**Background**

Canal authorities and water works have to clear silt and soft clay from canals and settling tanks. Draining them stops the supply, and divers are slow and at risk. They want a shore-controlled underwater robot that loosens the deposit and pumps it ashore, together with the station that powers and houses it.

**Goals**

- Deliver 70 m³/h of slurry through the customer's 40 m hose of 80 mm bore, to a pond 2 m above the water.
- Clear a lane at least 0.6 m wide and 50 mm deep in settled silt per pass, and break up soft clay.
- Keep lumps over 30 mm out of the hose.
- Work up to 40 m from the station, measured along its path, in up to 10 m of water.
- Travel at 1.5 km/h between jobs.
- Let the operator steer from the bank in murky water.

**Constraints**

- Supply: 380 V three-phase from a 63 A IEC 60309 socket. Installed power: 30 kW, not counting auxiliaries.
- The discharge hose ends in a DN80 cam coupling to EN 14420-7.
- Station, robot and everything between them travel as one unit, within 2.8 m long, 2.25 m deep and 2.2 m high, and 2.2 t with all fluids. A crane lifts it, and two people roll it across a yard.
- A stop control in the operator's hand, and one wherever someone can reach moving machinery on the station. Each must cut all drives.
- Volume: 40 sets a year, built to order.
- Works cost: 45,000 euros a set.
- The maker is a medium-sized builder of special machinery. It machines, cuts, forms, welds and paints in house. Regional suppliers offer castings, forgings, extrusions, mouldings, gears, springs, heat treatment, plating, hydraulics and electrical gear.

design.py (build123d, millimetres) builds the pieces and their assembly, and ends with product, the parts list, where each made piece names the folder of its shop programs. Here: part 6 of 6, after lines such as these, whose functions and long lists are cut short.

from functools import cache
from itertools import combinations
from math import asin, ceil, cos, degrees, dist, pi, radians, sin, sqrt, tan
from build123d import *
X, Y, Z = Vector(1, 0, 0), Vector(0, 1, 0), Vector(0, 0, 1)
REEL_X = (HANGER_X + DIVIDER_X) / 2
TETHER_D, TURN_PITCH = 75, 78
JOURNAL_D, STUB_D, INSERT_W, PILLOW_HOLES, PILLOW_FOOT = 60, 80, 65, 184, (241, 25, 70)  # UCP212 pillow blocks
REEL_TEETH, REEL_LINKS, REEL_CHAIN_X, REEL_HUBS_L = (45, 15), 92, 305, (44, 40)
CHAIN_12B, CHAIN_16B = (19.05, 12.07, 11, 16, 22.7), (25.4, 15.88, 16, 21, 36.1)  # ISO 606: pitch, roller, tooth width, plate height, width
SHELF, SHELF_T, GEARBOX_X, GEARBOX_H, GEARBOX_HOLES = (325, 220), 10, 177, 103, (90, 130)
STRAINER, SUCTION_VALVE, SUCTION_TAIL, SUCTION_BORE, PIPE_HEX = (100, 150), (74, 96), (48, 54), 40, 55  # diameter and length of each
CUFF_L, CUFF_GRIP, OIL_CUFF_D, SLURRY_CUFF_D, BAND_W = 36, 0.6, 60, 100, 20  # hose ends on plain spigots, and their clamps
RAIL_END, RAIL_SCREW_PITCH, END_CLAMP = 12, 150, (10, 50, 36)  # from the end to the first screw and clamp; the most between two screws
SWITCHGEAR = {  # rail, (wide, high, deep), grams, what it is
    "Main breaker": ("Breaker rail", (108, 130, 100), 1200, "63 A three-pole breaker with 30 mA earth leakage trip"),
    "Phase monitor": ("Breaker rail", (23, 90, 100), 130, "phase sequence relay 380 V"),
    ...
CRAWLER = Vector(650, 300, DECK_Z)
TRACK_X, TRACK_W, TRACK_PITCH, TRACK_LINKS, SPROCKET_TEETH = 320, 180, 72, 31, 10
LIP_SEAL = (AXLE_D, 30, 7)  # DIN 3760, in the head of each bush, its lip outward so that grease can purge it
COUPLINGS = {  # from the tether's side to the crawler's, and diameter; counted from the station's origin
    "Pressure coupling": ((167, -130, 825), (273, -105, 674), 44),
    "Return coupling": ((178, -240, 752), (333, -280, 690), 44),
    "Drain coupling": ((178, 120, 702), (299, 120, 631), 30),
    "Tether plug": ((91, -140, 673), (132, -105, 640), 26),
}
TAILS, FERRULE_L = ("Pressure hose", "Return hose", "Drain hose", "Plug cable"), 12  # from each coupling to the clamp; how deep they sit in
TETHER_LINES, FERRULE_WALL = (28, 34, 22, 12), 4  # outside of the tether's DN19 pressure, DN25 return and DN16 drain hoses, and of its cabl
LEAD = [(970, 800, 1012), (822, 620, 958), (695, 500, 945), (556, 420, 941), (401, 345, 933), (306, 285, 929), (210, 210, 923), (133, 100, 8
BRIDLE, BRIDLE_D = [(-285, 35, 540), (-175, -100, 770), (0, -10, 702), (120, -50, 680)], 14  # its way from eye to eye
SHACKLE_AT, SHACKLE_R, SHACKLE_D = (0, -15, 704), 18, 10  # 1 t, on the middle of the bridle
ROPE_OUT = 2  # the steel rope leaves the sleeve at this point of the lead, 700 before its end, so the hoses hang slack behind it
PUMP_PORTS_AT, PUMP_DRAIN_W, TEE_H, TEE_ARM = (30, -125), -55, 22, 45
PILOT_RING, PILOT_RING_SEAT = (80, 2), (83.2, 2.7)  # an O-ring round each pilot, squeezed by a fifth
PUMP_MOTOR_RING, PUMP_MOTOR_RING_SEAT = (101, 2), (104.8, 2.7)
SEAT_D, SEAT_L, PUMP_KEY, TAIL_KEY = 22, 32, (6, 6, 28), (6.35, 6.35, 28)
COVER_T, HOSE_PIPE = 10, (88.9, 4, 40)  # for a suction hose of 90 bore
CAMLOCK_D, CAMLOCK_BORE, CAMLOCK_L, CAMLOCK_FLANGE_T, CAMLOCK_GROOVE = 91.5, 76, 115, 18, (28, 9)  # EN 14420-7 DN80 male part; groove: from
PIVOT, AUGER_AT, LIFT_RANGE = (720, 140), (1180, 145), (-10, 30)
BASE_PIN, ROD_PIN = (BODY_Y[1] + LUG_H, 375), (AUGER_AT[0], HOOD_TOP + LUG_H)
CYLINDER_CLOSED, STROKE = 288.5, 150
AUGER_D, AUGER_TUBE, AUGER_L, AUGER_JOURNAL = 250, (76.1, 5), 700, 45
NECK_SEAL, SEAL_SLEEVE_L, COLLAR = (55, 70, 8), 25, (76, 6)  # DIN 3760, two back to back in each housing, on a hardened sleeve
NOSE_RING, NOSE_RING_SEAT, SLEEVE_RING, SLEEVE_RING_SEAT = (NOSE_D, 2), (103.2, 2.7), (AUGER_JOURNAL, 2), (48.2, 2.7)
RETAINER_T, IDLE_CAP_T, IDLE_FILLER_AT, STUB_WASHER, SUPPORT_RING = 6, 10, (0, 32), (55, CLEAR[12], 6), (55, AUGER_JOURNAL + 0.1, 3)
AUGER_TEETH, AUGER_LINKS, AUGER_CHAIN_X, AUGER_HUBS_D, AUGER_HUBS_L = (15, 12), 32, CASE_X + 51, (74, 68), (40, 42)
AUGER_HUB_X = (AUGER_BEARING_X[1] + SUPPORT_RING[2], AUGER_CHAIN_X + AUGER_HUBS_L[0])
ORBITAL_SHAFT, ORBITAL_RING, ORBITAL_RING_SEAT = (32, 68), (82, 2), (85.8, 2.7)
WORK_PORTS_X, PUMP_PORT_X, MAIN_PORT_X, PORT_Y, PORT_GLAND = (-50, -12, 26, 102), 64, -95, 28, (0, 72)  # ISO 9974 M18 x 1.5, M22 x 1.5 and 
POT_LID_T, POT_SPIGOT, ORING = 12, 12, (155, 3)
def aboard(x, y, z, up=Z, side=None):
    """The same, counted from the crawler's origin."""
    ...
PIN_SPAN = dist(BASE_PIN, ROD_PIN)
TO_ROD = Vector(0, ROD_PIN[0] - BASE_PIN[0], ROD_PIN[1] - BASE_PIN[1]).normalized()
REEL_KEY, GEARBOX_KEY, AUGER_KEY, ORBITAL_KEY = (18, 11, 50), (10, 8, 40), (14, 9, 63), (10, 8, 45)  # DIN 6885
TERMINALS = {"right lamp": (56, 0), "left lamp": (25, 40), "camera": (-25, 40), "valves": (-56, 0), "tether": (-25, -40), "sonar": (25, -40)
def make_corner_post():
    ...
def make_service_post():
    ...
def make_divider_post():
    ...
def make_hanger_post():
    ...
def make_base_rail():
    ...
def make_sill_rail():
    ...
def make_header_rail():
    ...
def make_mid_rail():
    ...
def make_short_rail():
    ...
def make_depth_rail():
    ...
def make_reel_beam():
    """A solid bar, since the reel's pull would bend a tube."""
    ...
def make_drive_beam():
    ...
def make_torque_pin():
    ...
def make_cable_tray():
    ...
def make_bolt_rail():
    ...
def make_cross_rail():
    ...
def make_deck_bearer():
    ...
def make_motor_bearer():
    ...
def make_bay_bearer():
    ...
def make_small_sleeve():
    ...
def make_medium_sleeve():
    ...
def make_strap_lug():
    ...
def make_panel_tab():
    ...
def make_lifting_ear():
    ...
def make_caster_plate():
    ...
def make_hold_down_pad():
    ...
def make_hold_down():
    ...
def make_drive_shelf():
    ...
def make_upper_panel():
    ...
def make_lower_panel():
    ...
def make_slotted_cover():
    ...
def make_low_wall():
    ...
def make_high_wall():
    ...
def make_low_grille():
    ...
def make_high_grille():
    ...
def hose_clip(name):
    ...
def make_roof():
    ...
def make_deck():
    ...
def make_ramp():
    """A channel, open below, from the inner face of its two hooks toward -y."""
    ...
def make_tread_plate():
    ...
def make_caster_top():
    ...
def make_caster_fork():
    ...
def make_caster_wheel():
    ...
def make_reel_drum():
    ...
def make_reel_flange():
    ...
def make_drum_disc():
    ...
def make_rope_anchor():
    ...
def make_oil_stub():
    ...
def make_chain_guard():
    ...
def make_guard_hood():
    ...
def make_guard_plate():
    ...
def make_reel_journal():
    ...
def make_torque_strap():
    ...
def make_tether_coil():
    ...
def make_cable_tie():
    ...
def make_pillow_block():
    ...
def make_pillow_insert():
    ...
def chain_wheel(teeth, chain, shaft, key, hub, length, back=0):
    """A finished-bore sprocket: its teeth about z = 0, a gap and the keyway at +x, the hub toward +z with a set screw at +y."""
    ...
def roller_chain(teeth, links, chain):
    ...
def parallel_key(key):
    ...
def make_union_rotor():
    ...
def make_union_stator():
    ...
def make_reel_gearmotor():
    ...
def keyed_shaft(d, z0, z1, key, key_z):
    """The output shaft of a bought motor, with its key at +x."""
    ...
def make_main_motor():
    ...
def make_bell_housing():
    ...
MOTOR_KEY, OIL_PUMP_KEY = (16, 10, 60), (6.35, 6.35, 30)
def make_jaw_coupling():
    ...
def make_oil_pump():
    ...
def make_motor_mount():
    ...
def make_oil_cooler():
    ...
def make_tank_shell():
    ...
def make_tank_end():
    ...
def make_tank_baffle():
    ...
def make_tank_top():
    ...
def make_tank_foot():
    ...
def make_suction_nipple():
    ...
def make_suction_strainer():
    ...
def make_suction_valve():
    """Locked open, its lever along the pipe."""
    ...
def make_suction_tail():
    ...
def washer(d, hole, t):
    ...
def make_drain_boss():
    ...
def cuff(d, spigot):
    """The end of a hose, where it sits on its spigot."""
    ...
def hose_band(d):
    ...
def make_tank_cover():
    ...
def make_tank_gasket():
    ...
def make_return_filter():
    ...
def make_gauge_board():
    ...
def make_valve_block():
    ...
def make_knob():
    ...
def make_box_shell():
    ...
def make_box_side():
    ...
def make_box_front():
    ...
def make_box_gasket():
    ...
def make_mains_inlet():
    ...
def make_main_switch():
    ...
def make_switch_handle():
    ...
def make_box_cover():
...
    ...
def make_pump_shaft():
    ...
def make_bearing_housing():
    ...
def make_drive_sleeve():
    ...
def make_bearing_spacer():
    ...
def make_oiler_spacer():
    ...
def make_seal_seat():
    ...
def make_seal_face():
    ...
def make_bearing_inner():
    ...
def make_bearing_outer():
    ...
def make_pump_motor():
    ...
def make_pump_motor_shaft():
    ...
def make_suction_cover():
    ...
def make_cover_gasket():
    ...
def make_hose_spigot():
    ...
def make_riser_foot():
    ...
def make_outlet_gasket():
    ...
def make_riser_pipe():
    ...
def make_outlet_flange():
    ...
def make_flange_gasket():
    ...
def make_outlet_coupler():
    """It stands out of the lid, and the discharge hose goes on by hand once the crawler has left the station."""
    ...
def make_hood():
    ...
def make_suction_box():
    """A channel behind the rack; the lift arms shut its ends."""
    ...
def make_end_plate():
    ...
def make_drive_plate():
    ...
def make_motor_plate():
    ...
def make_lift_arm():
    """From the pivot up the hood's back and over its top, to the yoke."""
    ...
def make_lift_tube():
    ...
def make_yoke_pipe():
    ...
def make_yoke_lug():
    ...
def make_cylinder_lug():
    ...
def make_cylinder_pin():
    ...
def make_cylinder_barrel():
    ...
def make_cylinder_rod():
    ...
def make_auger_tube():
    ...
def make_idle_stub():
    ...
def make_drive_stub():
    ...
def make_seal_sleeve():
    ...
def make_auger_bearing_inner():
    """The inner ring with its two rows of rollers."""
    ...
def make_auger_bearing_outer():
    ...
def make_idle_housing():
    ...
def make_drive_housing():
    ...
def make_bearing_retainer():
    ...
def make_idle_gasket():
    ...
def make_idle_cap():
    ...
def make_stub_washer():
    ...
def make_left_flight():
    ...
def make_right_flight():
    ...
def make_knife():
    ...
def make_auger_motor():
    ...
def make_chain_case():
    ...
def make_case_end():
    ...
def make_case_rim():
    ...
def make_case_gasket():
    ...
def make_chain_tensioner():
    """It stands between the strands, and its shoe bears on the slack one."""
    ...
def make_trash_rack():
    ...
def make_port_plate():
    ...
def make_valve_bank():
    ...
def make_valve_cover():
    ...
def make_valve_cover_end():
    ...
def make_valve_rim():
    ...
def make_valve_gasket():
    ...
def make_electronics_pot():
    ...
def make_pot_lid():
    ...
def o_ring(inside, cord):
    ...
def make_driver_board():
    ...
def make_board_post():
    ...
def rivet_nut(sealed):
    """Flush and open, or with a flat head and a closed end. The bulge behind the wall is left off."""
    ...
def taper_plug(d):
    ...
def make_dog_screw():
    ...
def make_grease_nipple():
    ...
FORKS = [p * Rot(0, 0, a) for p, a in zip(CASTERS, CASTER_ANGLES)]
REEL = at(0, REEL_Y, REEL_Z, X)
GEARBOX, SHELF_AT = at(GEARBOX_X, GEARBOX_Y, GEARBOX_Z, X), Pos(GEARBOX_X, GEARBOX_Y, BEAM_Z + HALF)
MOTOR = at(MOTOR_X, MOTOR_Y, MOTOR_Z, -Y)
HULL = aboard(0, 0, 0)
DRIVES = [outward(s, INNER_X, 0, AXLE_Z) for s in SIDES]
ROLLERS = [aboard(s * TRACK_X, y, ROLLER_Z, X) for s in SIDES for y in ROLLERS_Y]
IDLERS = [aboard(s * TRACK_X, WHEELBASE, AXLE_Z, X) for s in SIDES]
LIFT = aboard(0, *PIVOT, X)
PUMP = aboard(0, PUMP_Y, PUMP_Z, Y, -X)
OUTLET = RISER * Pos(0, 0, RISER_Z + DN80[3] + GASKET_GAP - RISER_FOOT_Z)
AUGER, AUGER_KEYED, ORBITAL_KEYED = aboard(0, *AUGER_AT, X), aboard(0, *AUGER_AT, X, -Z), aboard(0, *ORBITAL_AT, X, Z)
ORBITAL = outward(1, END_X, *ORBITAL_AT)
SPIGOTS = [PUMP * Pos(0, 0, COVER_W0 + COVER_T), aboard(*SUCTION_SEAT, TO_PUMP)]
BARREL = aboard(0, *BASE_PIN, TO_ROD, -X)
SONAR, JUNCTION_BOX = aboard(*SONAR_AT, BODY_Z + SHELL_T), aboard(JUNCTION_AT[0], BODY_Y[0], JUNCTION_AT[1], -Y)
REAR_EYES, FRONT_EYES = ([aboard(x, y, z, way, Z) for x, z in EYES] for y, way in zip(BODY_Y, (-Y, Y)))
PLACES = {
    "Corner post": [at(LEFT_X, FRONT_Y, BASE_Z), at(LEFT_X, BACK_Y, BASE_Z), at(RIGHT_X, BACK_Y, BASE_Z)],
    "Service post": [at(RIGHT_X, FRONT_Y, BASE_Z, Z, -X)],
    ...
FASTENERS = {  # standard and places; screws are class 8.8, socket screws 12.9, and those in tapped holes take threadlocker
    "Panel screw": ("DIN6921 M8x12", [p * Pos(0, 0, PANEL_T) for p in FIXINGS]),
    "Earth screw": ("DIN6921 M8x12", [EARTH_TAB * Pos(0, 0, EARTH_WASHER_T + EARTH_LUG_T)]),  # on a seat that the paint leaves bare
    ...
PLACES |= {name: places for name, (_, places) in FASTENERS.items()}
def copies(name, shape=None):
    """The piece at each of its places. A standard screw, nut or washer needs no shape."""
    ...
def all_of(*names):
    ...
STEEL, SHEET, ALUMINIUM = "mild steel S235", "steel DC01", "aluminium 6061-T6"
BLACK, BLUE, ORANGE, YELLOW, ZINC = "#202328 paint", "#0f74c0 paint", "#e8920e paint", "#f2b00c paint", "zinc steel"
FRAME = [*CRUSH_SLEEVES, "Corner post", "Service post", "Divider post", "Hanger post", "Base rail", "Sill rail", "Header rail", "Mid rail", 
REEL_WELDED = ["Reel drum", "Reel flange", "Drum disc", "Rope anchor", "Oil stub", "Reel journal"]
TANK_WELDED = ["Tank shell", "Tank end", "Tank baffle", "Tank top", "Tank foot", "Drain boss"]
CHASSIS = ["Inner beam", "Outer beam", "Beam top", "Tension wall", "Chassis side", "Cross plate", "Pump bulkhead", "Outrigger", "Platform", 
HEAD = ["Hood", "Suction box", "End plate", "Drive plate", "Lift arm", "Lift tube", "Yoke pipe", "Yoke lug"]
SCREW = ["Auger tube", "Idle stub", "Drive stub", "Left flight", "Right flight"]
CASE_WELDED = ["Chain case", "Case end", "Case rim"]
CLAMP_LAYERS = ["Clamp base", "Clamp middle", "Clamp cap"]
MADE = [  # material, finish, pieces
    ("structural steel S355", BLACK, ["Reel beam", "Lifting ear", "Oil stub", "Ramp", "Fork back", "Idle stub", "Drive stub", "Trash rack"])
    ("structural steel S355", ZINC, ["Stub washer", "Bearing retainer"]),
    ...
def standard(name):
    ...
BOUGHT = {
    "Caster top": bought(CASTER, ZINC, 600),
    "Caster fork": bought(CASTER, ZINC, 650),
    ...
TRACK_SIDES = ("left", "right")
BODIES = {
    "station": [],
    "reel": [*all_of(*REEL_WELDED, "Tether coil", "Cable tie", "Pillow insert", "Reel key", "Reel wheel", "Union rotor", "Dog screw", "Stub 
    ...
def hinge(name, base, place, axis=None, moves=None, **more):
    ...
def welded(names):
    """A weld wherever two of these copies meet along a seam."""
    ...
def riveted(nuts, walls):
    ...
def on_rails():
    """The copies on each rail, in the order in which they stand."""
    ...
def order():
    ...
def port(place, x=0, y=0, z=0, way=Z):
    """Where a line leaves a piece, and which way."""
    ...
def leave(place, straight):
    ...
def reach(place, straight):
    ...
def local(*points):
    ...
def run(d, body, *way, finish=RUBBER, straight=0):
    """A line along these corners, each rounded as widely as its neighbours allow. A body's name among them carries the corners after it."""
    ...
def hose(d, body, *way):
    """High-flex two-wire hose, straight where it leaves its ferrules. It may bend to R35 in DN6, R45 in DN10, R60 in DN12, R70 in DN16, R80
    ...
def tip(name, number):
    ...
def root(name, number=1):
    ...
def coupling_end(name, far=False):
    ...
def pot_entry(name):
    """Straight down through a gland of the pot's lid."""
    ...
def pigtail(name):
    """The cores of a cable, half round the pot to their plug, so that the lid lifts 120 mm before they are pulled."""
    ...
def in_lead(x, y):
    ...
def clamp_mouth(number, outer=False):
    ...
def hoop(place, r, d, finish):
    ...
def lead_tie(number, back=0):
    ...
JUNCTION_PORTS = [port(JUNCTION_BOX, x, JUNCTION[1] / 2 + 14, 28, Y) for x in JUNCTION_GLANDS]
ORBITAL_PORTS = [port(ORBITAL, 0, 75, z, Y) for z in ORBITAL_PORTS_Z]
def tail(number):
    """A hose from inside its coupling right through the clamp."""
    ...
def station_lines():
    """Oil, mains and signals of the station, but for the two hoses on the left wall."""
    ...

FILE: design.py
def crawler_lines():
    """From the reel to the crawler, and on board."""
    return [
        run(TETHER_D, "station", LEAD[0], "crawler", *LEAD[1:]),  # the sleeved tether
        *[lead_tie(k) for k in range(2, len(LEAD))],
        lead_tie(len(LEAD) - 1, 30),
        *[pigtail(name) for name in TERMINALS],
        hose(20, "crawler", *leave(tip("Feed hose end", 2), 55), *local((-65, 175, 595)), *reach(tip("Feed hose end", 3), 145)),  # pump motor feed
        hose(20, "crawler", *leave(tip("Feed hose end", 1), 35), *reach(tip("Feed hose end", 4), 75)),  # pump motor return
        hose(28, "crawler", *leave(clamp_mouth(0), 40), *local((0, 120, 460), (-15, 250, 475)), *reach(tip("Main hose end", 2), 120)),  # pressure, to the valves
        hose(30, "crawler", *leave(clamp_mouth(1), 35), *local((-15, 130, 435), (-10, 240, 440)), *reach(tip("Main hose end", 1), 120)),  # return, from the valves
        hose(16, "crawler", *leave(clamp_mouth(2), 20), *local((20, 150, 420)), *reach(tip("Hose end", 14), 55)),  # drain, from the pump motor
        hose(11, "crawler", *leave(tip("Small hose end", 1), 45), *local((-225, 335, 225), (-150, 330, 200)), *reach(port(PLACES["Drain tee"][0], TEE_ARM, 0, TEE_H, X), 45)),  # case drain of the left travel motor
        hose(11, "crawler", *leave(tip("Small hose end", 2), 45), *local((225, 335, 225), (150, 330, 200)), *reach(port(PLACES["Drain tee"][0], -TEE_ARM, 0, TEE_H, -X), 45)),  # case drain of the right travel motor
        run(12, "crawler", *leave(clamp_mouth(3), 15), *local((35, 130, 445), (15, 125, 520)), *reach(JUNCTION_PORTS[0], 70)),  # tether cable, to the junction box
        hose(16, "crawler", *leave(tip("Hose end", 7), 25), *local((-5, 175, 500), (30, 170, 475)), *reach(root("Floor union", 3), 35)),  # right travel motor, forward
        hose(16, "crawler", *leave(tip("Hose end", 8), 15), *local((0, 195, 495), (25, 190, 480)), *reach(root("Floor union", 4), 50)),  # right travel motor, back
        hose(16, "crawler", *leave(tip("Hose end", 5), 45), *local((-80, 270, 505), (-95, 140, 530)), *reach(root("Floor union", 1), 45)),  # left travel motor, forward
        hose(16, "crawler", *leave(tip("Hose end", 6), 40), *local((-75, 245, 540), (-65, 180, 505)), *reach(root("Floor union", 2), 40)),  # left travel motor, back
        hose(16, "crawler", *leave(tip("Floor union", 1), 45), *local((-60, 20, 115)), *reach(tip("Hose end", 10), 20)),  # left travel motor, forward, below the floor
        hose(16, "crawler", *leave(tip("Floor union", 2), 35), *local((-45, -5, 45)), *reach(tip("Hose end", 9), 25)),  # left travel motor, back, below the floor
        hose(16, "crawler", *leave(tip("Floor union", 3), 40), *local((40, 70, 170)), *reach(tip("Hose end", 11), 120)),  # right travel motor, forward, below the floor
        hose(16, "crawler", *leave(tip("Floor union", 4), 75), *local((5, 30, 165)), *reach(tip("Hose end", 12), 60)),  # right travel motor, back, below the floor
        hose(18, "crawler", *leave(tip("Hose end", 2), 40), *local((-80, 405, 530), (75, 650, 490), (125, 720, 470), (155, 800, 480)), "head", *local((215, 900, 640)), *reach(ORBITAL_PORTS[0], 160)),  # auger motor feed
        hose(18, "crawler", *leave(tip("Hose end", 1), 35), *local((-85, 395, 470), (35, 600, 475), (150, 710, 465), (195, 800, 470)), "head", *local((240, 905, 615)), *reach(ORBITAL_PORTS[1], 135)),  # auger motor return
        hose(14, "crawler", *leave(tip("Hose end", 4), 60), *local((-105, 395, 540), (-105, 580, 505), (-115, 790, 465)), "barrel", *local((-95, 875, 555)), *reach(port(BARREL, 0, 55, 85, Y), 105)),  # cylinder, rod side
        hose(14, "crawler", *leave(tip("Hose end", 3), 45), *local((-75, 370, 555), (-125, 545, 530), (-145, 785, 460)), "barrel", *local((-95, 840, 570)), *reach(port(BARREL, 0, 55, 55, Y), 115)),  # cylinder, piston side
        run(10, "crawler", *leave(JUNCTION_PORTS[1], 80), *local((-25, 75, 570), (15, 110, 520), (135, 250, 520)), *reach(pot_entry("tether"), 100)),  # junction box to the board
        run(10, "crawler", *leave(port(PLACES["Valve bank"][0], 0, 39, 80, Y), PORT_GLAND[1] - 39), *leave(tip("Gland", 7), 65), *local((30, 330, 555)), *reach(pot_entry("valves"), 140)),  # valve coils
        run(8, "crawler", *leave(root("Lamp", 2), 85), *reach(pot_entry("right lamp"), 110)),  # right lamp
        run(8, "crawler", *leave(root("Lamp", 1), 15), *local((-45, 545, 550)), *reach(pot_entry("left lamp"), 110)),  # left lamp
        run(8, "crawler", *leave(root("Camera"), 5), *local((35, 545, 560)), *reach(pot_entry("camera"), 125)),  # camera
        run(10, "crawler", *leave(port(SONAR, 0, -32, 15, -Y), 60), *local((185, 300, 665), (30, 115, 700), (-85, 85, 525), (-10, 125, 515), (165, 255, 545)), *reach(pot_entry("sonar"), 115)),  # sonar
        bridle := run(BRIDLE_D, "crawler", *leave(port(REAR_EYES[0], EYE_H, 0, EYE_H, X), 35), *local(*BRIDLE), *reach(port(REAR_EYES[1], EYE_H, 0, EYE_H, X), 25), finish="#3a3d40 rubber"),  # lifting bridle
        *[{"d": BRIDLE_D + FERRULE_WALL, "finish": "stainless steel", "through": end} for end in (bridle["through"][:3], bridle["through"][-3:])],
        hoop(aboard(*SHACKLE_AT, X), SHACKLE_R, SHACKLE_D, "stainless steel"),
        run(100, "crawler", *leave(port(PLACES["Hose spigot"][0], z=HOSE_PIPE[2]), 85), "head", *reach(port(PLACES["Hose spigot"][1], z=HOSE_PIPE[2]), 85)),  # suction hose
        hose(TETHER_LINES[0], "crawler", *leave(in_lead(-22, 3), 30), (120, 15, 885), *reach(coupling_end("Pressure coupling"), 200)),  # pressure, from the sleeve
        hose(TETHER_LINES[1], "crawler", *leave(in_lead(3, -19), 65), (80, -25, 840), *reach(coupling_end("Return coupling"), 160)),  # return, from the sleeve
        hose(TETHER_LINES[2], "crawler", *leave(in_lead(8, 23), 30), (25, 0, 765), *reach(coupling_end("Drain coupling"), 40)),  # drain, from the sleeve
        run(TETHER_LINES[3], "crawler", *leave(in_lead(28, 0), 75), (40, -95, 810), *reach(coupling_end("Tether plug"), 30)),  # cable, from the sleeve
        run(6, "crawler", LEAD[ROPE_OUT], *reach(port(HULL, *SHACKLE_AT, Y) * Pos(0, 0, SHACKLE_R), 70)),  # steel rope, to the shackle: it takes the pull off the couplings
    ]


if __name__ == "__main__":
    assembly = Compound(children=[
        *copies("Corner post", make_corner_post()),  # Corner post
        *copies("Service post", make_service_post()),  # Service post
        *copies("Divider post", make_divider_post()),  # Divider post
        *copies("Hanger post", make_hanger_post()),  # Hanger post
        *copies("Base rail", make_base_rail()),  # Base rail
        *copies("Sill rail", make_sill_rail()),  # Sill rail
        *copies("Header rail", make_header_rail()),  # Header rail
        *copies("Mid rail", make_mid_rail()),  # Mid rail
        *copies("Short rail", make_short_rail()),  # Short rail
        *copies("Depth rail", make_depth_rail()),  # Depth rail
        *copies("Reel beam", make_reel_beam()),  # Reel beam
        *copies("Drive beam", make_drive_beam()),  # Drive beam
        *copies("Bolt rail", make_bolt_rail()),  # Bolt rail
        *copies("Cross rail", make_cross_rail()),  # Cross rail
        *copies("Deck bearer", make_deck_bearer()),  # Deck bearer
        *copies("Motor bearer", make_motor_bearer()),  # Motor bearer
        *copies("Bay bearer", make_bay_bearer()),  # Bay bearer
        *copies("Small sleeve", make_small_sleeve()),  # Small sleeve
        *copies("Medium sleeve", make_medium_sleeve()),  # Medium sleeve
        *copies("Strap lug", make_strap_lug()),  # Strap lug
        *copies("Panel tab", make_panel_tab()),  # Panel tab
        *copies("Rivet nut", rivet_nut(False)),  # Rivet nut
        *copies("Lifting ear", make_lifting_ear()),  # Lifting ear
        *copies("Caster plate", make_caster_plate()),  # Caster plate
        *copies("Hold down pad", make_hold_down_pad()),  # Hold down pad
        *copies("Hold down", make_hold_down()),  # Hold down
        *copies("Drive shelf", make_drive_shelf()),  # Drive shelf
        *copies("Torque pin", make_torque_pin()),  # Torque pin
        *copies("Cable tray", make_cable_tray()),  # Cable tray
        *copies("Upper panel", make_upper_panel()),  # Upper panel
        *copies("Lower panel", make_lower_panel()),  # Lower panel
        *copies("Slotted cover", make_slotted_cover()),  # Slotted cover
        *copies("Low wall", make_low_wall()),  # Low wall
        *copies("High wall", make_high_wall()),  # High wall
        *copies("Low grille", make_low_grille()),  # Low grille
        *copies("High grille", make_high_grille()),  # High grille
        *copies("Pressure clip", hose_clip("Pressure clip")),  # Pressure clip
        *copies("Return clip", hose_clip("Return clip")),  # Return clip
        *copies("Roof", make_roof()),  # Roof
        *copies("Deck", make_deck()),  # Deck
        *copies("Tread plate", make_tread_plate()),  # Tread plate
        *copies("Ramp", make_ramp()),  # Ramp
        *copies("Caster top", make_caster_top()),  # Caster top
        *copies("Caster fork", make_caster_fork()),  # Caster fork
        *copies("Caster wheel", make_caster_wheel()),  # Caster wheel
        *copies("Reel drum", make_reel_drum()),  # Reel drum
        *copies("Reel flange", make_reel_flange()),  # Reel flange
        *copies("Drum disc", make_drum_disc()),  # Drum disc
        *copies("Rope anchor", make_rope_anchor()),  # Rope anchor
        *copies("Oil stub", make_oil_stub()),  # Oil stub
        *copies("Stub plug", taper_plug(18)),  # Stub plug
        *copies("Dog screw", make_dog_screw()),  # Dog screw
        *copies("Chain guard", make_chain_guard()),  # Chain guard
        *copies("Guard hood", make_guard_hood()),  # Guard hood
        *copies("Guard plate", make_guard_plate()),  # Guard plate
        *copies("Reel journal", make_reel_journal()),  # Reel journal
        *copies("Tether coil", make_tether_coil()),  # Tether coil
        *copies("Cable tie", make_cable_tie()),  # Cable tie
        *copies("Pillow block", make_pillow_block()),  # Pillow block
        *copies("Pillow insert", make_pillow_insert()),  # Pillow insert
        *copies("Reel key", parallel_key(REEL_KEY)),  # Reel key
        *copies("Reel wheel", chain_wheel(REEL_TEETH[0], CHAIN_12B, JOURNAL_D, REEL_KEY, 100, REEL_HUBS_L[0])),  # Reel wheel
        *copies("Reel pinion", chain_wheel(REEL_TEETH[1], CHAIN_12B, 35, GEARBOX_KEY, 60, REEL_HUBS_L[1])),  # Reel pinion
        *copies("Reel chain", roller_chain(REEL_TEETH, REEL_LINKS, CHAIN_12B)),  # Reel chain
        *copies("Reel gearmotor", make_reel_gearmotor()),  # Reel gearmotor
        *copies("Gearmotor shaft", keyed_shaft(35, -49.8, REEL_CHAIN_X - GEARBOX_X + 6, GEARBOX_KEY, REEL_CHAIN_X - GEARBOX_X - 17)),  # Gearmotor shaft
        *copies("Union rotor", make_union_rotor()),  # Union rotor
        *copies("Union stator", make_union_stator()),  # Union stator
        *copies("Torque strap", make_torque_strap()),  # Torque strap
        *copies("Main motor", make_main_motor()),  # Main motor
        *copies("Main motor shaft", keyed_shaft(55, -120, 110, MOTOR_KEY, 78)),  # Main motor shaft
        *copies("Jaw coupling", make_jaw_coupling()),  # Jaw coupling
        *copies("Bell housing", make_bell_housing()),  # Bell housing
        *copies("Oil pump", make_oil_pump()),  # Oil pump
        *copies("Oil pump shaft", keyed_shaft(25.4, -63, 60, OIL_PUMP_KEY, -45)),  # Oil pump shaft
        *copies("Motor mount", make_motor_mount()),  # Motor mount
        *copies("Oil cooler", make_oil_cooler()),  # Oil cooler
        *copies("Tank shell", make_tank_shell()),  # Tank shell
        *copies("Tank end", make_tank_end()),  # Tank end
        *copies("Tank baffle", make_tank_baffle()),  # Tank baffle
        *copies("Tank top", make_tank_top()),  # Tank top
        *copies("Tank foot", make_tank_foot()),  # Tank foot
        *copies("Suction nipple", make_suction_nipple()),  # Suction nipple
        *copies("Suction strainer", make_suction_strainer()),  # Suction strainer
        *copies("Suction valve", make_suction_valve()),  # Suction valve
        *copies("Suction tail", make_suction_tail()),  # Suction tail
        *copies("Drain boss", make_drain_boss()),  # Drain boss
        *copies("Oil cuff", cuff(OIL_CUFF_D, SUCTION_TAIL[0])),  # Oil cuff
        *copies("Oil band", hose_band(OIL_CUFF_D)),  # Oil band
        *copies("Drain cock", panel_part("Drain cock")),  # Drain cock
        *copies("Tank gasket", make_tank_gasket()),  # Tank gasket
        *copies("Tank cover", make_tank_cover()),  # Tank cover
        *copies("Return filter", make_return_filter()),  # Return filter
        *copies("Breather", panel_part("Breather")),  # Breather
        *copies("Level switch", make_level_switch()),  # Level switch
        *copies("Sight glass", panel_part("Sight glass")),  # Sight glass
        *copies("Gauge board", make_gauge_board()),  # Gauge board
        *copies("Relief valve", make_valve_block()),  # Relief valve
        *copies("Flow valve", make_valve_block()),  # Flow valve
        *copies("Relief knob", make_knob()),  # Relief knob
        *copies("Flow knob", make_knob()),  # Flow knob
        *copies("Pressure gauge", panel_part("Pressure gauge")),  # Pressure gauge
        *copies("Box shell", make_box_shell()),  # Box shell
        *copies("Box side", make_box_side()),  # Box side
        *copies("Box front", make_box_front()),  # Box front
        *copies("Sealed rivet nut", rivet_nut(True)),  # Sealed rivet nut
        *copies("Box gasket", make_box_gasket()),  # Box gasket
        *copies("Box cover", make_box_cover()),  # Box cover
        *copies("Mounting plate", make_mounting_plate()),  # Mounting plate
        *copies("Breaker rail", din_rail("Breaker rail")),  # Breaker rail
        *copies("Inverter rail", din_rail("Inverter rail")),  # Inverter rail
        *copies("DIN rail", din_rail("DIN rail")),  # DIN rail
        *copies("Main breaker", rail_part(*SWITCHGEAR["Main breaker"][1])),  # Main breaker
        *copies("Phase monitor", rail_part(*SWITCHGEAR["Phase monitor"][1])),  # Phase monitor
        *copies("Main contactor", rail_part(*SWITCHGEAR["Main contactor"][1])),  # Main contactor
        *copies("Soft starter", make_soft_starter()),  # Soft starter
        *copies("Reel inverter", rail_part(*SWITCHGEAR["Reel inverter"][1])),  # Reel inverter
        *copies("Reel contactor", rail_part(*SWITCHGEAR["Reel contactor"][1])),  # Reel contactor
        *copies("Fan starter", rail_part(*SWITCHGEAR["Fan starter"][1])),  # Fan starter
        *copies("Power terminals", rail_part(*SWITCHGEAR["Power terminals"][1])),  # Power terminals
        *copies("Power supply", rail_part(*SWITCHGEAR["Power supply"][1])),  # Power supply
        *copies("PLC", rail_part(*SWITCHGEAR["PLC"][1])),  # PLC
        *copies("Safety relay", rail_part(*SWITCHGEAR["Safety relay"][1])),  # Safety relay
        *copies("Radio receiver", rail_part(*SWITCHGEAR["Radio receiver"][1])),  # Radio receiver
        *copies("Signal terminals", rail_part(*SWITCHGEAR["Signal terminals"][1])),  # Signal terminals
        *copies("Tether relay", rail_part(*SWITCHGEAR["Tether relay"][1])),  # Tether relay
        *copies("Valve amplifier", rail_part(*SWITCHGEAR["Valve amplifier"][1])),  # Valve amplifier
        *copies("End clamp", rail_part(*END_CLAMP)),  # End clamp
        *copies("Stop button", panel_part("Stop button")),  # Stop button
        *copies("Start button", panel_part("Start button")),  # Start button
        *copies("Antenna", panel_part("Antenna")),  # Antenna
        *copies("Mains inlet", make_mains_inlet()),  # Mains inlet
        *copies("Main switch", make_main_switch()),  # Main switch
        *copies("Switch handle", make_switch_handle()),  # Switch handle
        *copies("Box gland", panel_part("Box gland")),  # Box gland
        *copies("Earth lug", make_earth_lug()),  # Earth lug
        *copies("Handset tray", make_handset_tray()),  # Handset tray
        *copies("Handset", make_handset()),  # Handset
        *copies("Track", make_track()),  # Track
        *copies("Travel motor", make_travel_motor()),  # Travel motor
        *copies("Travel hub", make_travel_hub()),  # Travel hub
        *copies("Sprocket", make_sprocket()),  # Sprocket
        *copies("Inner beam", make_inner_beam()),  # Inner beam
        *copies("Outer beam", make_outer_beam()),  # Outer beam
        *copies("Beam top", make_beam_top()),  # Beam top
        *copies("Tension wall", make_tension_wall()),  # Tension wall
        *copies("Fork back", make_fork_back()),  # Fork back
        *copies("Fork leg", make_fork_leg()),  # Fork leg
        *copies("Idler", make_idler()),  # Idler
        *copies("Roller", make_roller()),  # Roller
        *copies("Axle", make_axle()),  # Axle
        *copies("Bush", make_bush()),  # Bush
        *copies("Axle seal", lip_seal(*LIP_SEAL)),  # Axle seal
        *copies("Grease nipple", make_grease_nipple()),  # Grease nipple
        *copies("Chassis side", make_chassis_side()),  # Chassis side
        *copies("Cross plate", make_cross_plate()),  # Cross plate
        *copies("Pump bulkhead", make_pump_bulkhead()),  # Pump bulkhead
        *copies("Outrigger", make_outrigger()),  # Outrigger
        *copies("Platform", make_platform()),  # Platform
        *copies("Rear plate", make_rear_plate()),  # Rear plate
        *copies("Front plate", make_front_plate()),  # Front plate
        *copies("Front beam", make_front_beam()),  # Front beam
        *copies("Edge trim", make_edge_trim()),  # Edge trim
        *copies("Anode", make_anode()),  # Anode
        *copies("Body side", make_body_side()),  # Body side
        *copies("Body lid", make_body_lid()),  # Body lid

        *copies("Tail web", make_tail_web()),  # Tail web
        *copies("Tail plate", make_tail_plate()),  # Tail plate
        *copies("Clamp base", make_clamp_base()),  # Clamp base
        *copies("Clamp middle", make_clamp_middle()),  # Clamp middle
        *copies("Clamp cap", make_clamp_cap()),  # Clamp cap
        *copies("Junction box", make_junction_box()),  # Junction box
        *copies("Eye bolt", make_eye_bolt()),  # Eye bolt
        *copies("Pump casing", make_pump_casing()),  # Pump casing
        *copies("Impeller", make_impeller()),  # Impeller
        *copies("Pump shaft", make_pump_shaft()),  # Pump shaft
        *copies("Pump key", parallel_key(PUMP_KEY)),  # Pump key
        *copies("Tail key", parallel_key(TAIL_KEY)),  # Tail key
        *copies("Bearing housing", make_bearing_housing()),  # Bearing housing
        *copies("Bearing inner", make_bearing_inner()),  # Bearing inner
        *copies("Bearing outer", make_bearing_outer()),  # Bearing outer
        *copies("Seal seat", make_seal_seat()),  # Seal seat
        *copies("Seal face", make_seal_face()),  # Seal face
        *copies("Drive sleeve", make_drive_sleeve()),  # Drive sleeve
        *copies("Bearing spacer", make_bearing_spacer()),  # Bearing spacer
        *copies("Oiler spacer", make_oiler_spacer()),  # Oiler spacer
        *copies("Pilot ring", o_ring(*PILOT_RING)),  # Pilot ring
        *copies("Pump motor ring", o_ring(*PUMP_MOTOR_RING)),  # Pump motor ring
        *copies("Oil plug", taper_plug(12)),  # Oil plug
        *copies("Housing plug", taper_plug(14)),  # Housing plug
        *copies("Pump motor", make_pump_motor()),  # Pump motor
        *copies("Pump motor shaft", make_pump_motor_shaft()),  # Pump motor shaft
        *copies("Cover gasket", make_cover_gasket()),  # Cover gasket
        *copies("Suction cover", make_suction_cover()),  # Suction cover
        *copies("Hose spigot", make_hose_spigot()),  # Hose spigot
        *copies("Slurry cuff", cuff(SLURRY_CUFF_D, HOSE_PIPE[0])),  # Slurry cuff
        *copies("Slurry band", hose_band(SLURRY_CUFF_D)),  # Slurry band
        *copies("Outlet gasket", make_outlet_gasket()),  # Outlet gasket
        *copies("Riser foot", make_riser_foot()),  # Riser foot
        *copies("Riser pipe", make_riser_pipe()),  # Riser pipe
        *copies("Outlet flange", make_outlet_flange()),  # Outlet flange
        *copies("Flange gasket", make_flange_gasket()),  # Flange gasket
        *copies("Outlet coupler", make_outlet_coupler()),  # Outlet coupler
        *copies("Hood", make_hood()),  # Hood
        *copies("Suction box", make_suction_box()),  # Suction box
        *copies("End plate", make_end_plate()),  # End plate
        *copies("Drive plate", make_drive_plate()),  # Drive plate
        *copies("Motor plate", make_motor_plate()),  # Motor plate
        *copies("Yoke pipe", make_yoke_pipe()),  # Yoke pipe
        *copies("Yoke lug", make_yoke_lug()),  # Yoke lug
        *copies("Lift arm", make_lift_arm()),  # Lift arm
        *copies("Lift tube", make_lift_tube()),  # Lift tube
        *copies("Pivot shaft", make_pivot_shaft()),  # Pivot shaft
        *copies("Pivot keeper", make_pivot_keeper()),  # Pivot keeper
        *copies("Cylinder lug", make_cylinder_lug()),  # Cylinder lug
        *copies("Cylinder pin", make_cylinder_pin()),  # Cylinder pin
        *copies("Cylinder barrel", make_cylinder_barrel()),  # Cylinder barrel
        *copies("Cylinder rod", make_cylinder_rod()),  # Cylinder rod
        *copies("Auger tube", make_auger_tube()),  # Auger tube
        *copies("Idle stub", make_idle_stub()),  # Idle stub
        *copies("Drive stub", make_drive_stub()),  # Drive stub
        *copies("Left flight", make_left_flight()),  # Left flight
        *copies("Right flight", make_right_flight()),  # Right flight
        *copies("Knife", make_knife()),  # Knife
        *copies("Seal sleeve", make_seal_sleeve()),  # Seal sleeve
        *copies("Sleeve ring", o_ring(*SLEEVE_RING)),  # Sleeve ring
        *copies("Auger bearing inner", make_auger_bearing_inner()),  # Auger bearing inner
        *copies("Auger bearing outer", make_auger_bearing_outer()),  # Auger bearing outer
        *copies("Idle housing", make_idle_housing()),  # Idle housing
        *copies("Idle gasket", make_idle_gasket()),  # Idle gasket
        *copies("Idle cap", make_idle_cap()),  # Idle cap
        *copies("Drive housing", make_drive_housing()),  # Drive housing
        *copies("Nose ring", o_ring(*NOSE_RING)),  # Nose ring
        *copies("Bearing retainer", make_bearing_retainer()),  # Bearing retainer
        *copies("Support ring", washer(*SUPPORT_RING)),  # Support ring
        *copies("Stub washer", make_stub_washer()),  # Stub washer
        *copies("Auger key", parallel_key(AUGER_KEY)),  # Auger key
        *copies("Auger wheel", chain_wheel(AUGER_TEETH[0], CHAIN_16B, AUGER_JOURNAL, AUGER_KEY, AUGER_HUBS_D[0], AUGER_HUBS_L[0], AUGER_CHAIN_X - AUGER_HUB_X[0])),  # Auger wheel
        *copies("Auger pinion", chain_wheel(AUGER_TEETH[1], CHAIN_16B, ORBITAL_SHAFT[0], ORBITAL_KEY, AUGER_HUBS_D[1], AUGER_HUBS_L[1])),  # Auger pinion
        *copies("Auger chain", roller_chain(AUGER_TEETH, AUGER_LINKS, CHAIN_16B)),  # Auger chain
        *copies("Auger motor", make_auger_motor()),  # Auger motor
        *copies("Auger motor shaft", keyed_shaft(ORBITAL_SHAFT[0], -40, ORBITAL_SHAFT[1], ORBITAL_KEY, 44)),  # Auger motor shaft
        *copies("Chain case", make_chain_case()),  # Chain case
        *copies("Case end", make_case_end()),  # Case end
        *copies("Case rim", make_case_rim()),  # Case rim
        *copies("Case gasket", make_case_gasket()),  # Case gasket
        *copies("Chain tensioner", make_chain_tensioner()),  # Chain tensioner
        *copies("Neck seal", lip_seal(*NECK_SEAL)),  # Neck seal
        *copies("Motor ring", o_ring(*ORBITAL_RING)),  # Motor ring
        *copies("Trash rack", make_trash_rack()),  # Trash rack
        *copies("Port plate", make_port_plate()),  # Port plate
        *copies("Valve bank", make_valve_bank()),  # Valve bank
        *copies("Valve gasket", make_valve_gasket()),  # Valve gasket
        *copies("Valve rim", make_valve_rim()),  # Valve rim
        *copies("Valve cover", make_valve_cover()),  # Valve cover
        *copies("Valve cover end", make_valve_cover_end()),  # Valve cover end
        *copies("Hose end", panel_part("Hose end")),  # Hose end
        *copies("Feed hose end", panel_part("Feed hose end")),  # Feed hose end
        *copies("Main hose end", panel_part("Main hose end")),  # Main hose end
        *copies("Return hose end", panel_part("Return hose end")),  # Return hose end
        *copies("Hose elbow", hose_elbow("Main hose end")),  # Hose elbow
        *copies("Return elbow", hose_elbow("Return hose end")),  # Return elbow
        *copies("Drain hose end", panel_part("Drain hose end")),  # Drain hose end
        *copies("Small hose end", panel_part("Small hose end")),  # Small hose end
        *copies("Drain tee", make_drain_tee()),  # Drain tee
        *copies("Drain plug", taper_plug(12)),  # Drain plug
        *copies("Floor union", panel_part("Floor union")),  # Floor union
        *copies("Gland", panel_part("Gland")),  # Gland
        *copies("Electronics pot", make_electronics_pot()),  # Electronics pot
        *copies("Pot lid", make_pot_lid()),  # Pot lid
        *copies("Pot seal", o_ring(*ORING)),  # Pot seal
        *copies("Board post", make_board_post()),  # Board post
        *copies("Driver board", make_driver_board()),  # Driver board
        *copies("Lamp", panel_part("Lamp")),  # Lamp
        *copies("Camera", panel_part("Camera")),  # Camera
        *copies("Sonar", panel_part("Sonar")),  # Sonar
        *copies("Return coupling", coupling("Return coupling")),  # Return coupling
        *copies("Pressure coupling", coupling("Pressure coupling")),  # Pressure coupling
        *copies("Drain coupling", coupling("Drain coupling")),  # Drain coupling
        *copies("Tether plug", coupling("Tether plug")),  # Tether plug
        *copies("Pressure hose", tail(0)),  # Pressure hose
        *copies("Return hose", tail(1)),  # Return hose
        *copies("Drain hose", tail(2)),  # Drain hose
        *copies("Plug cable", tail(3)),  # Plug cable
        *copies("Small lock nut", lock_nut(20)),  # Small lock nut
        *copies("Button nut", lock_nut(22)),  # Button nut
        *copies("Large lock nut", lock_nut(32)),  # Large lock nut
        *copies("Panel screw"),  # Panel screw
        *copies("Earth screw"),  # Earth screw
        *copies("Roof screw"),  # Roof screw
        *copies("Spare screw"),  # Spare screw
        *copies("Ramp screw"),  # Ramp screw
        *copies("Tread screw"),  # Tread screw
        *copies("Tread nut"),  # Tread nut
        *copies("Clip screw"),  # Clip screw
        *copies("Clip nut"),  # Clip nut
        *copies("Caster bolt"),  # Caster bolt
        *copies("Hold down bolt"),  # Hold down bolt
        *copies("Deck bolt"),  # Deck bolt
        *copies("Deck nut"),  # Deck nut
        *copies("Pillow bolt"),  # Pillow bolt
        *copies("Pillow nut"),  # Pillow nut
        *copies("Strap screw"),  # Strap screw
        *copies("Guard screw"),  # Guard screw
        *copies("Gearmotor bolt"),  # Gearmotor bolt
        *copies("Set screw"),  # Set screw
        *copies("Bell screw"),  # Bell screw
        *copies("Bell nut"),  # Bell nut
        *copies("Oil pump screw"),  # Oil pump screw
        *copies("Mount bolt"),  # Mount bolt
        *copies("Motor bolt"),  # Motor bolt
        *copies("Cooler bolt"),  # Cooler bolt
        *copies("Tank cover bolt"),  # Tank cover bolt
        *copies("Filter screw"),  # Filter screw
        *copies("Bay bolt"),  # Bay bolt
        *copies("Bay nut"),  # Bay nut
        *copies("Valve block screw"),  # Valve block screw
        *copies("Rail screw"),  # Rail screw
        *copies("Starter screw"),  # Starter screw
        *copies("Plate stud"),  # Plate stud
        *copies("Spacer nut"),  # Spacer nut
        *copies("Plate nut"),  # Plate nut
        *copies("Earth stud"),  # Earth stud
        *copies("Earth washer"),  # Earth washer
        *copies("Stud nut"),  # Stud nut
        *copies("Earth nut"),  # Earth nut
        *copies("Tray screw"),  # Tray screw
        *copies("Tray nut"),  # Tray nut
        *copies("Cover screw"),  # Cover screw
        *copies("Inlet screw"),  # Inlet screw
        *copies("Inlet nut"),  # Inlet nut
        *copies("Switch screw"),  # Switch screw
        *copies("Travel motor screw"),  # Travel motor screw
        *copies("Sprocket screw"),  # Sprocket screw
        *copies("Axle washer"),  # Axle washer
        *copies("Axle bolt"),  # Axle bolt
        *copies("Jack bolt"),  # Jack bolt
        *copies("Jack nut"),  # Jack nut
        *copies("Jack lock nut"),  # Jack lock nut
        *copies("Lid screw"),  # Lid screw
        *copies("Clamp bolt"),  # Clamp bolt
        *copies("Clamp nut"),  # Clamp nut
        *copies("Junction screw"),  # Junction screw
        *copies("Eye nut"),  # Eye nut
        *copies("Rear screw"),  # Rear screw
        *copies("Rear nut"),  # Rear nut
        *copies("Anode bolt"),  # Anode bolt
        *copies("Anode nut"),  # Anode nut
        *copies("Casing bolt"),  # Casing bolt
        *copies("Housing bolt"),  # Housing bolt
        *copies("Pump motor screw"),  # Pump motor screw
        *copies("Impeller washer"),  # Impeller washer
        *copies("Lock washer"),  # Lock washer
        *copies("Impeller bolt"),  # Impeller bolt
        *copies("Suction cover bolt"),  # Suction cover bolt
        *copies("Riser bolt"),  # Riser bolt
        *copies("Coupler bolt"),  # Coupler bolt
        *copies("Pivot bolt"),  # Pivot bolt
        *copies("Pin washer"),  # Pin washer
        *copies("Pin bolt"),  # Pin bolt
        *copies("Idle housing bolt"),  # Idle housing bolt
        *copies("Drive housing bolt"),  # Drive housing bolt
        *copies("Stub bolt"),  # Stub bolt
        *copies("Auger motor screw"),  # Auger motor screw
        *copies("Motor plate bolt"),  # Motor plate bolt
        *copies("Tensioner screw"),  # Tensioner screw
        *copies("Case bolt"),  # Case bolt
        *copies("Rack screw"),  # Rack screw
        *copies("Bank screw"),  # Bank screw
        *copies("Valve cover screw"),  # Valve cover screw
        *copies("Port plate bolt"),  # Port plate bolt
        *copies("Pot bolt"),  # Pot bolt
        *copies("Pot lid screw"),  # Pot lid screw
        *copies("Board screw"),  # Board screw
    ])

    SHOW_TRAVEL = 430
    SPROCKET_TURN = -360 * SHOW_TRAVEL / (SPROCKET_TEETH * TRACK_PITCH)

    product = {
        "name": "Shore-controlled underwater bottom cleaning robot with its power station",
        "yearly": 40,
        "pieces": {
            **{name: {"folder": name.lower().replace(" ", "_"), "material": material, "finish": finish} for material, finish, names in MADE for name in names},
            "Roof": {"folder": "roof", "material": SHEET, "finish": BLUE, "inside": BLACK},
            **BOUGHT,
            **{name: standard(size) for name, (size, _) in FASTENERS.items()},
        },
        "bodies": BODIES,
        "joins": [  # welds are MIG fillets; the crush sleeves' are dressed flush, and the valve cover's are TIG
            *welded(all_of(*FRAME, "Panel tab", "Lifting ear")),
            *welded(all_of(*REEL_WELDED)),
            *welded(all_of(*TANK_WELDED, "Suction nipple")),
            *welded(all_of("Box shell", "Box side", "Box front")),
            *welded(all_of(*CHASSIS, "Tail web", "Tail plate", "Cylinder lug")),
            *welded(all_of("Fork back", "Fork leg")),
            *welded([*all_of(*HEAD), "Hose spigot-2"]),
            *[["Auger tube-1", name, "weld"] for name in all_of(*SCREW[1:], "Knife")],
            *welded(all_of("Valve cover", "Valve cover end", "Valve rim")),
            *welded(all_of(*CASE_WELDED)),
            ["Riser foot-1", "Riser pipe-1", "weld"], ["Riser pipe-1", "Outlet flange-1", "weld"], ["Suction cover-1", "Hose spigot-1", "weld"], ["Guard hood-1", "Guard plate-1", "weld"],
            *[[f"Bush-{2 * k + n}", seat, "press"] for k, seat in enumerate(all_of("Roller", "Idler", "Lift tube")) for n in (1, 2)],
            *[[name, "Pump shaft-1", "press"] for name in all_of("Bearing inner", "Seal face")],
            ["Seal seat-1", "Bearing housing-1", "press"],
            *[[seal, seat, "press"] for seal, seat in zip(all_of("Axle seal"), all_of("Bush"))],
            *[[f"Neck seal-{2 * k + n}", seat, "press"] for k, seat in enumerate(all_of("Idle housing", "Drive housing")) for n in (1, 2)],
            *[[race, stub, "press"] for race, stub in zip(all_of("Auger bearing inner"), all_of("Idle stub", "Drive stub"))],
            *riveted(all_of("Rivet nut"), all_of("Header rail", "Mid rail", "Service post", "Base rail", "Sill rail", "Body side", "Guard hood")),
            *[[name, "Box front-1", "crimp"] for name in all_of("Sealed rivet nut")],
            *[[name, rail, "clamp"] for rail, row in on_rails().items() for name in row],
            *[join for band, hose, spigot in zip(all_of("Oil band", "Slurry band"), all_of("Oil cuff", "Slurry cuff"), all_of("Suction tail", "Hose spigot")) for join in ([band, hose, "clamp"], [hose, spigot, "clamp"])],
            ["Tether coil-1", "Reel drum-1", "linked"],
            *[[name, "Tether coil-1", "tie"] for name in all_of("Cable tie")],
            *[[hose, end, "crimp"] for hose, end in zip(all_of(*TAILS), all_of(*COUPLINGS))],
            *[[hose, layer, "clamp"] for k, hose in enumerate(all_of(*TAILS)) for layer in all_of(*CLAMP_LAYERS[k % 2 : k % 2 + 2])],
            ["Handset-1", "Handset tray-1", "rests"],
        ],
        "joints": [
            {"name": "travel", "type": "slide", "on": "station", "moves": "crawler", "at": list(CRAWLER), "axis": list(Y), "range": [0, 1500], "loose": True},
            *[hinge(f"{side} sprocket", "crawler", p * Pos(0, 0, HUB_Z), X) for side, p in zip(TRACK_SIDES, DRIVES)],
            *[hinge(f"{side} idler", "crawler", p) for side, p in zip(TRACK_SIDES, IDLERS)],
            *[hinge(f"roller {k + 1}", "crawler", p) for k, p in enumerate(ROLLERS)],
            hinge("lift", "crawler", LIFT, moves="head", range=list(LIFT_RANGE), after={"travel": SHOW_TRAVEL}),
            hinge("barrel", "crawler", BARREL, X, range=[-20, 45]),
            {"name": "stroke", "type": "slide", "on": "barrel", "moves": "rod", "at": list((BARREL * Pos(0, 0, 160)).position), "axis": list(TO_ROD), "range": [CYLINDER_CLOSED - PIN_SPAN, CYLINDER_CLOSED + STROKE - PIN_SPAN]},
            hinge("auger", "head", AUGER),
            hinge("auger pinion", "head", ORBITAL),
            hinge("impeller", "crawler", PUMP),
            hinge("reel", "station", REEL * Pos(0, 0, REEL_X)),  # its limit switch stops it with 2 of its 29 turns left, and again when full; the coil stays full
            hinge("reel pinion", "station", GEARBOX),
            hinge("oil pump", "station", MOTOR),
            *[hinge(f"caster {k}", "station", p, holds_by=[f"Caster fork-{k}", f"Caster top-{k}"]) for k, p in enumerate(FORKS, 1)],
            *[hinge(f"caster wheel {k}", f"caster {k}", p, holds_by=[f"Caster wheel-{k}", f"Caster fork-{k}"]) for k, p in enumerate(PLACES["Caster wheel"], 1)],
        ],
        "loops": [{"between": ["rod", "head"], "at": list(aboard(0, *ROD_PIN).position), "axis": list(X)}],
        "couples": [
            *[{"follows": f"{side} idler", "drive": f"{side} sprocket", "between": [f"Idler-{k}", f"Sprocket-{k}"], "belt": f"Track-{k}"} for k, side in enumerate(TRACK_SIDES, 1)],
            {"follows": "auger pinion", "drive": "auger", "between": ["Auger pinion-1", "Auger wheel-1"], "belt": "Auger chain-1"},
            {"follows": "reel pinion", "drive": "reel", "between": ["Reel pinion-1", "Reel wheel-1"], "belt": "Reel chain-1"},
        ],
        "drives": [  # the crawler's are rated at the 13 MPa that the tether leaves at full flow, and peak near 16 MPa
            *[{"joint": f"{side} sprocket", "by": [f"Travel motor-{k}", f"Travel hub-{k}"], "rated": 480, "peak": 600, "speed": 278, "brake": True} for k, side in enumerate(TRACK_SIDES, 1)],  # 2 km/h
            {"joint": "lift", "by": ["Cylinder barrel-1", "Cylinder rod-1"], "rated": 2500, "peak": 3100, "speed": 10, "brake": True},  # 17.5 kN of pull on a lever of 145 mm at the top
            {"joint": "auger", "by": ["Auger motor-1", "Auger motor shaft-1"], "rated": 330, "peak": 380, "speed": 1200},  # 22 N m a MPa at 12 MPa, times 15/12; its reliefs open at 14 MPa, with 6.3 kN in a 60 kN chain and 96 MPa on the key
            {"joint": "impeller", "by": ["Pump motor-1", "Pump motor shaft-1"], "rated": 77, "peak": 92, "speed": 12000},
            {"joint": "reel", "by": ["Reel gearmotor-1", "Gearmotor shaft-1"], "rated": 780, "peak": 1000, "speed": 147, "brake": True},  # 270 N m up to 35 rpm, times 45/15; half of it at 105 Hz, where the lowest layer keeps pace with 2 km/h; the clutch slips at the peak
            {"joint": "oil pump", "by": ["Main motor-1", "Main motor shaft-1"], "rated": 195, "peak": 400, "speed": 8820},
        ],
        "tools": [{"on": "Hood-1", "at": list(AUGER.position), "payload_kg": 20}],
        # 380 V, 63 A: mains inlet, main switch, main breaker with earth leakage trip. The earth runs in each mains cable, and in 16 mm2 to lugs on the box, its cover and the frame.
        #   Main motor, 57 A: main contactor, soft starter. Behind 10 A fuses: reel motor, 3.5 A, and its brake on reel contactor and reel inverter; cooler fan, 0.6 A, on the same contactor and the fan starter; power supply.
        # 24 V, 20 A: power supply, set to 26 V for the 2.6 V that the tether drops. PLC, safety relay, radio and contactor coils, 2.5 A; two solenoids of 1.3 A on the valve amplifier, which the PLC sets.
        #   On the PLC's inputs: start button, level and temperature switch, and the reel's limit switch and encoder, by which it paces the reel to the tracks.
        #   Both stop buttons and the radio receiver's stop contacts lie in series in the safety relay's two channels. Without the PLC, it drops the main contactor,
        #   the reel contactor (so the brake falls in and the cooler's fan stops), the inverter's safe torque off and the tether relay.
        # 24 V, 6 A on the crawler: tether relay, signal terminals with a 10 A fuse, slip ring, tether, junction box, driver board with a 15 A fuse.
        #   Ten valve coils of 0.8 A, five at a time, and two lamps of 0.75 A on its switches; camera and sonar on its plugs; 5 V, 1 A for its controller.
        #   The camera's pair runs up the tether to the signal terminals, and on to the video sender.
        # Oil, 16 MPa by the pump's compensator, 88 L/min: pump, relief and flow valves, rotary union, tether, valve bank; a section each for both tracks, auger, lift and slurry pump.
        #   The pump draws through a strainer on a stand-pipe, and a ball valve. The relief valve opens at 19 MPa, and spills through the cooler.
        #   The steel rope and the bridle come taut while the shortest hose still has 500 of slack, whichever way the tether pulls.
        #   Both travel motors drain through the pump motor's case, and on through the tether's DN16 hose freely into the tank: 3 L/min lose 0.08 MPa warm, 0.22 at 20 C.
        #   The sections share the flow. Top speed takes 84 L/min at the impeller, 44 at the auger and 15 at each track, so not all reach it at once.
        #   Dredging 80 m3/h against 13 m: impeller 1600 rpm, 67 L/min (17.8 m/s at the vanes, 24.7 m without loss, 55% of it delivered); auger 80 rpm, 18 L/min; tracks 0.2 km/h, 3 L/min.
        "cables": [*station_lines(), *crawler_lines()],
        "order": order(),
        "show": [
            {"move": {"lift": 25, "oil pump": 720}, "seconds": 1},
            {"move": {"travel": SHOW_TRAVEL, "left sprocket": SPROCKET_TURN, "right sprocket": SPROCKET_TURN, "reel": -70, "oil pump": 1800}, "seconds": 1.5},
            {"move": {"lift": -8, "auger": -360, "impeller": -720, "oil pump": 2520}, "seconds": 1},
            {"move": {"auger": -1080, "impeller": -2880, "oil pump": 3600}, "seconds": 1.2, "steady": True},
            {"move": {"lift": 10, "auger": -1440, "oil pump": 4320}, "seconds": 0.6},
            {"move": {"travel": 0, "left sprocket": 0, "right sprocket": 0, "reel": 0, "oil pump": 5040}, "seconds": 1.2},
            {"move": {"lift": 0}, "seconds": 0.4},
        ],
        "spec": {
            "grams": 1700000,
            "volts": 380,
            "watts": 30000,
            "loads": [
                {"on": "Eye bolt-1", "newtons": 4600, "way": [0, -1, 0]},  # the reel's pull on its lowest layer, should one leg of the bridle take it all
                {"on": "Auger tube-1", "newtons": 3700, "way": [0, -1, 0]},  # the tracks' push
                {"on": "Trash rack-1", "newtons": 3700, "way": [0, -1, 0]},  # the same, through a stone
            ],
            "flows": [{"of": "water", "bar": 2, "in": list(SPIGOTS[0].position), "out": list((OUTLET * Pos(0, 0, CAMLOCK_L - 10)).position), "bore": 30}],
            "mates": [["Outlet flange-1", "PCD 160"]],
        },
    }
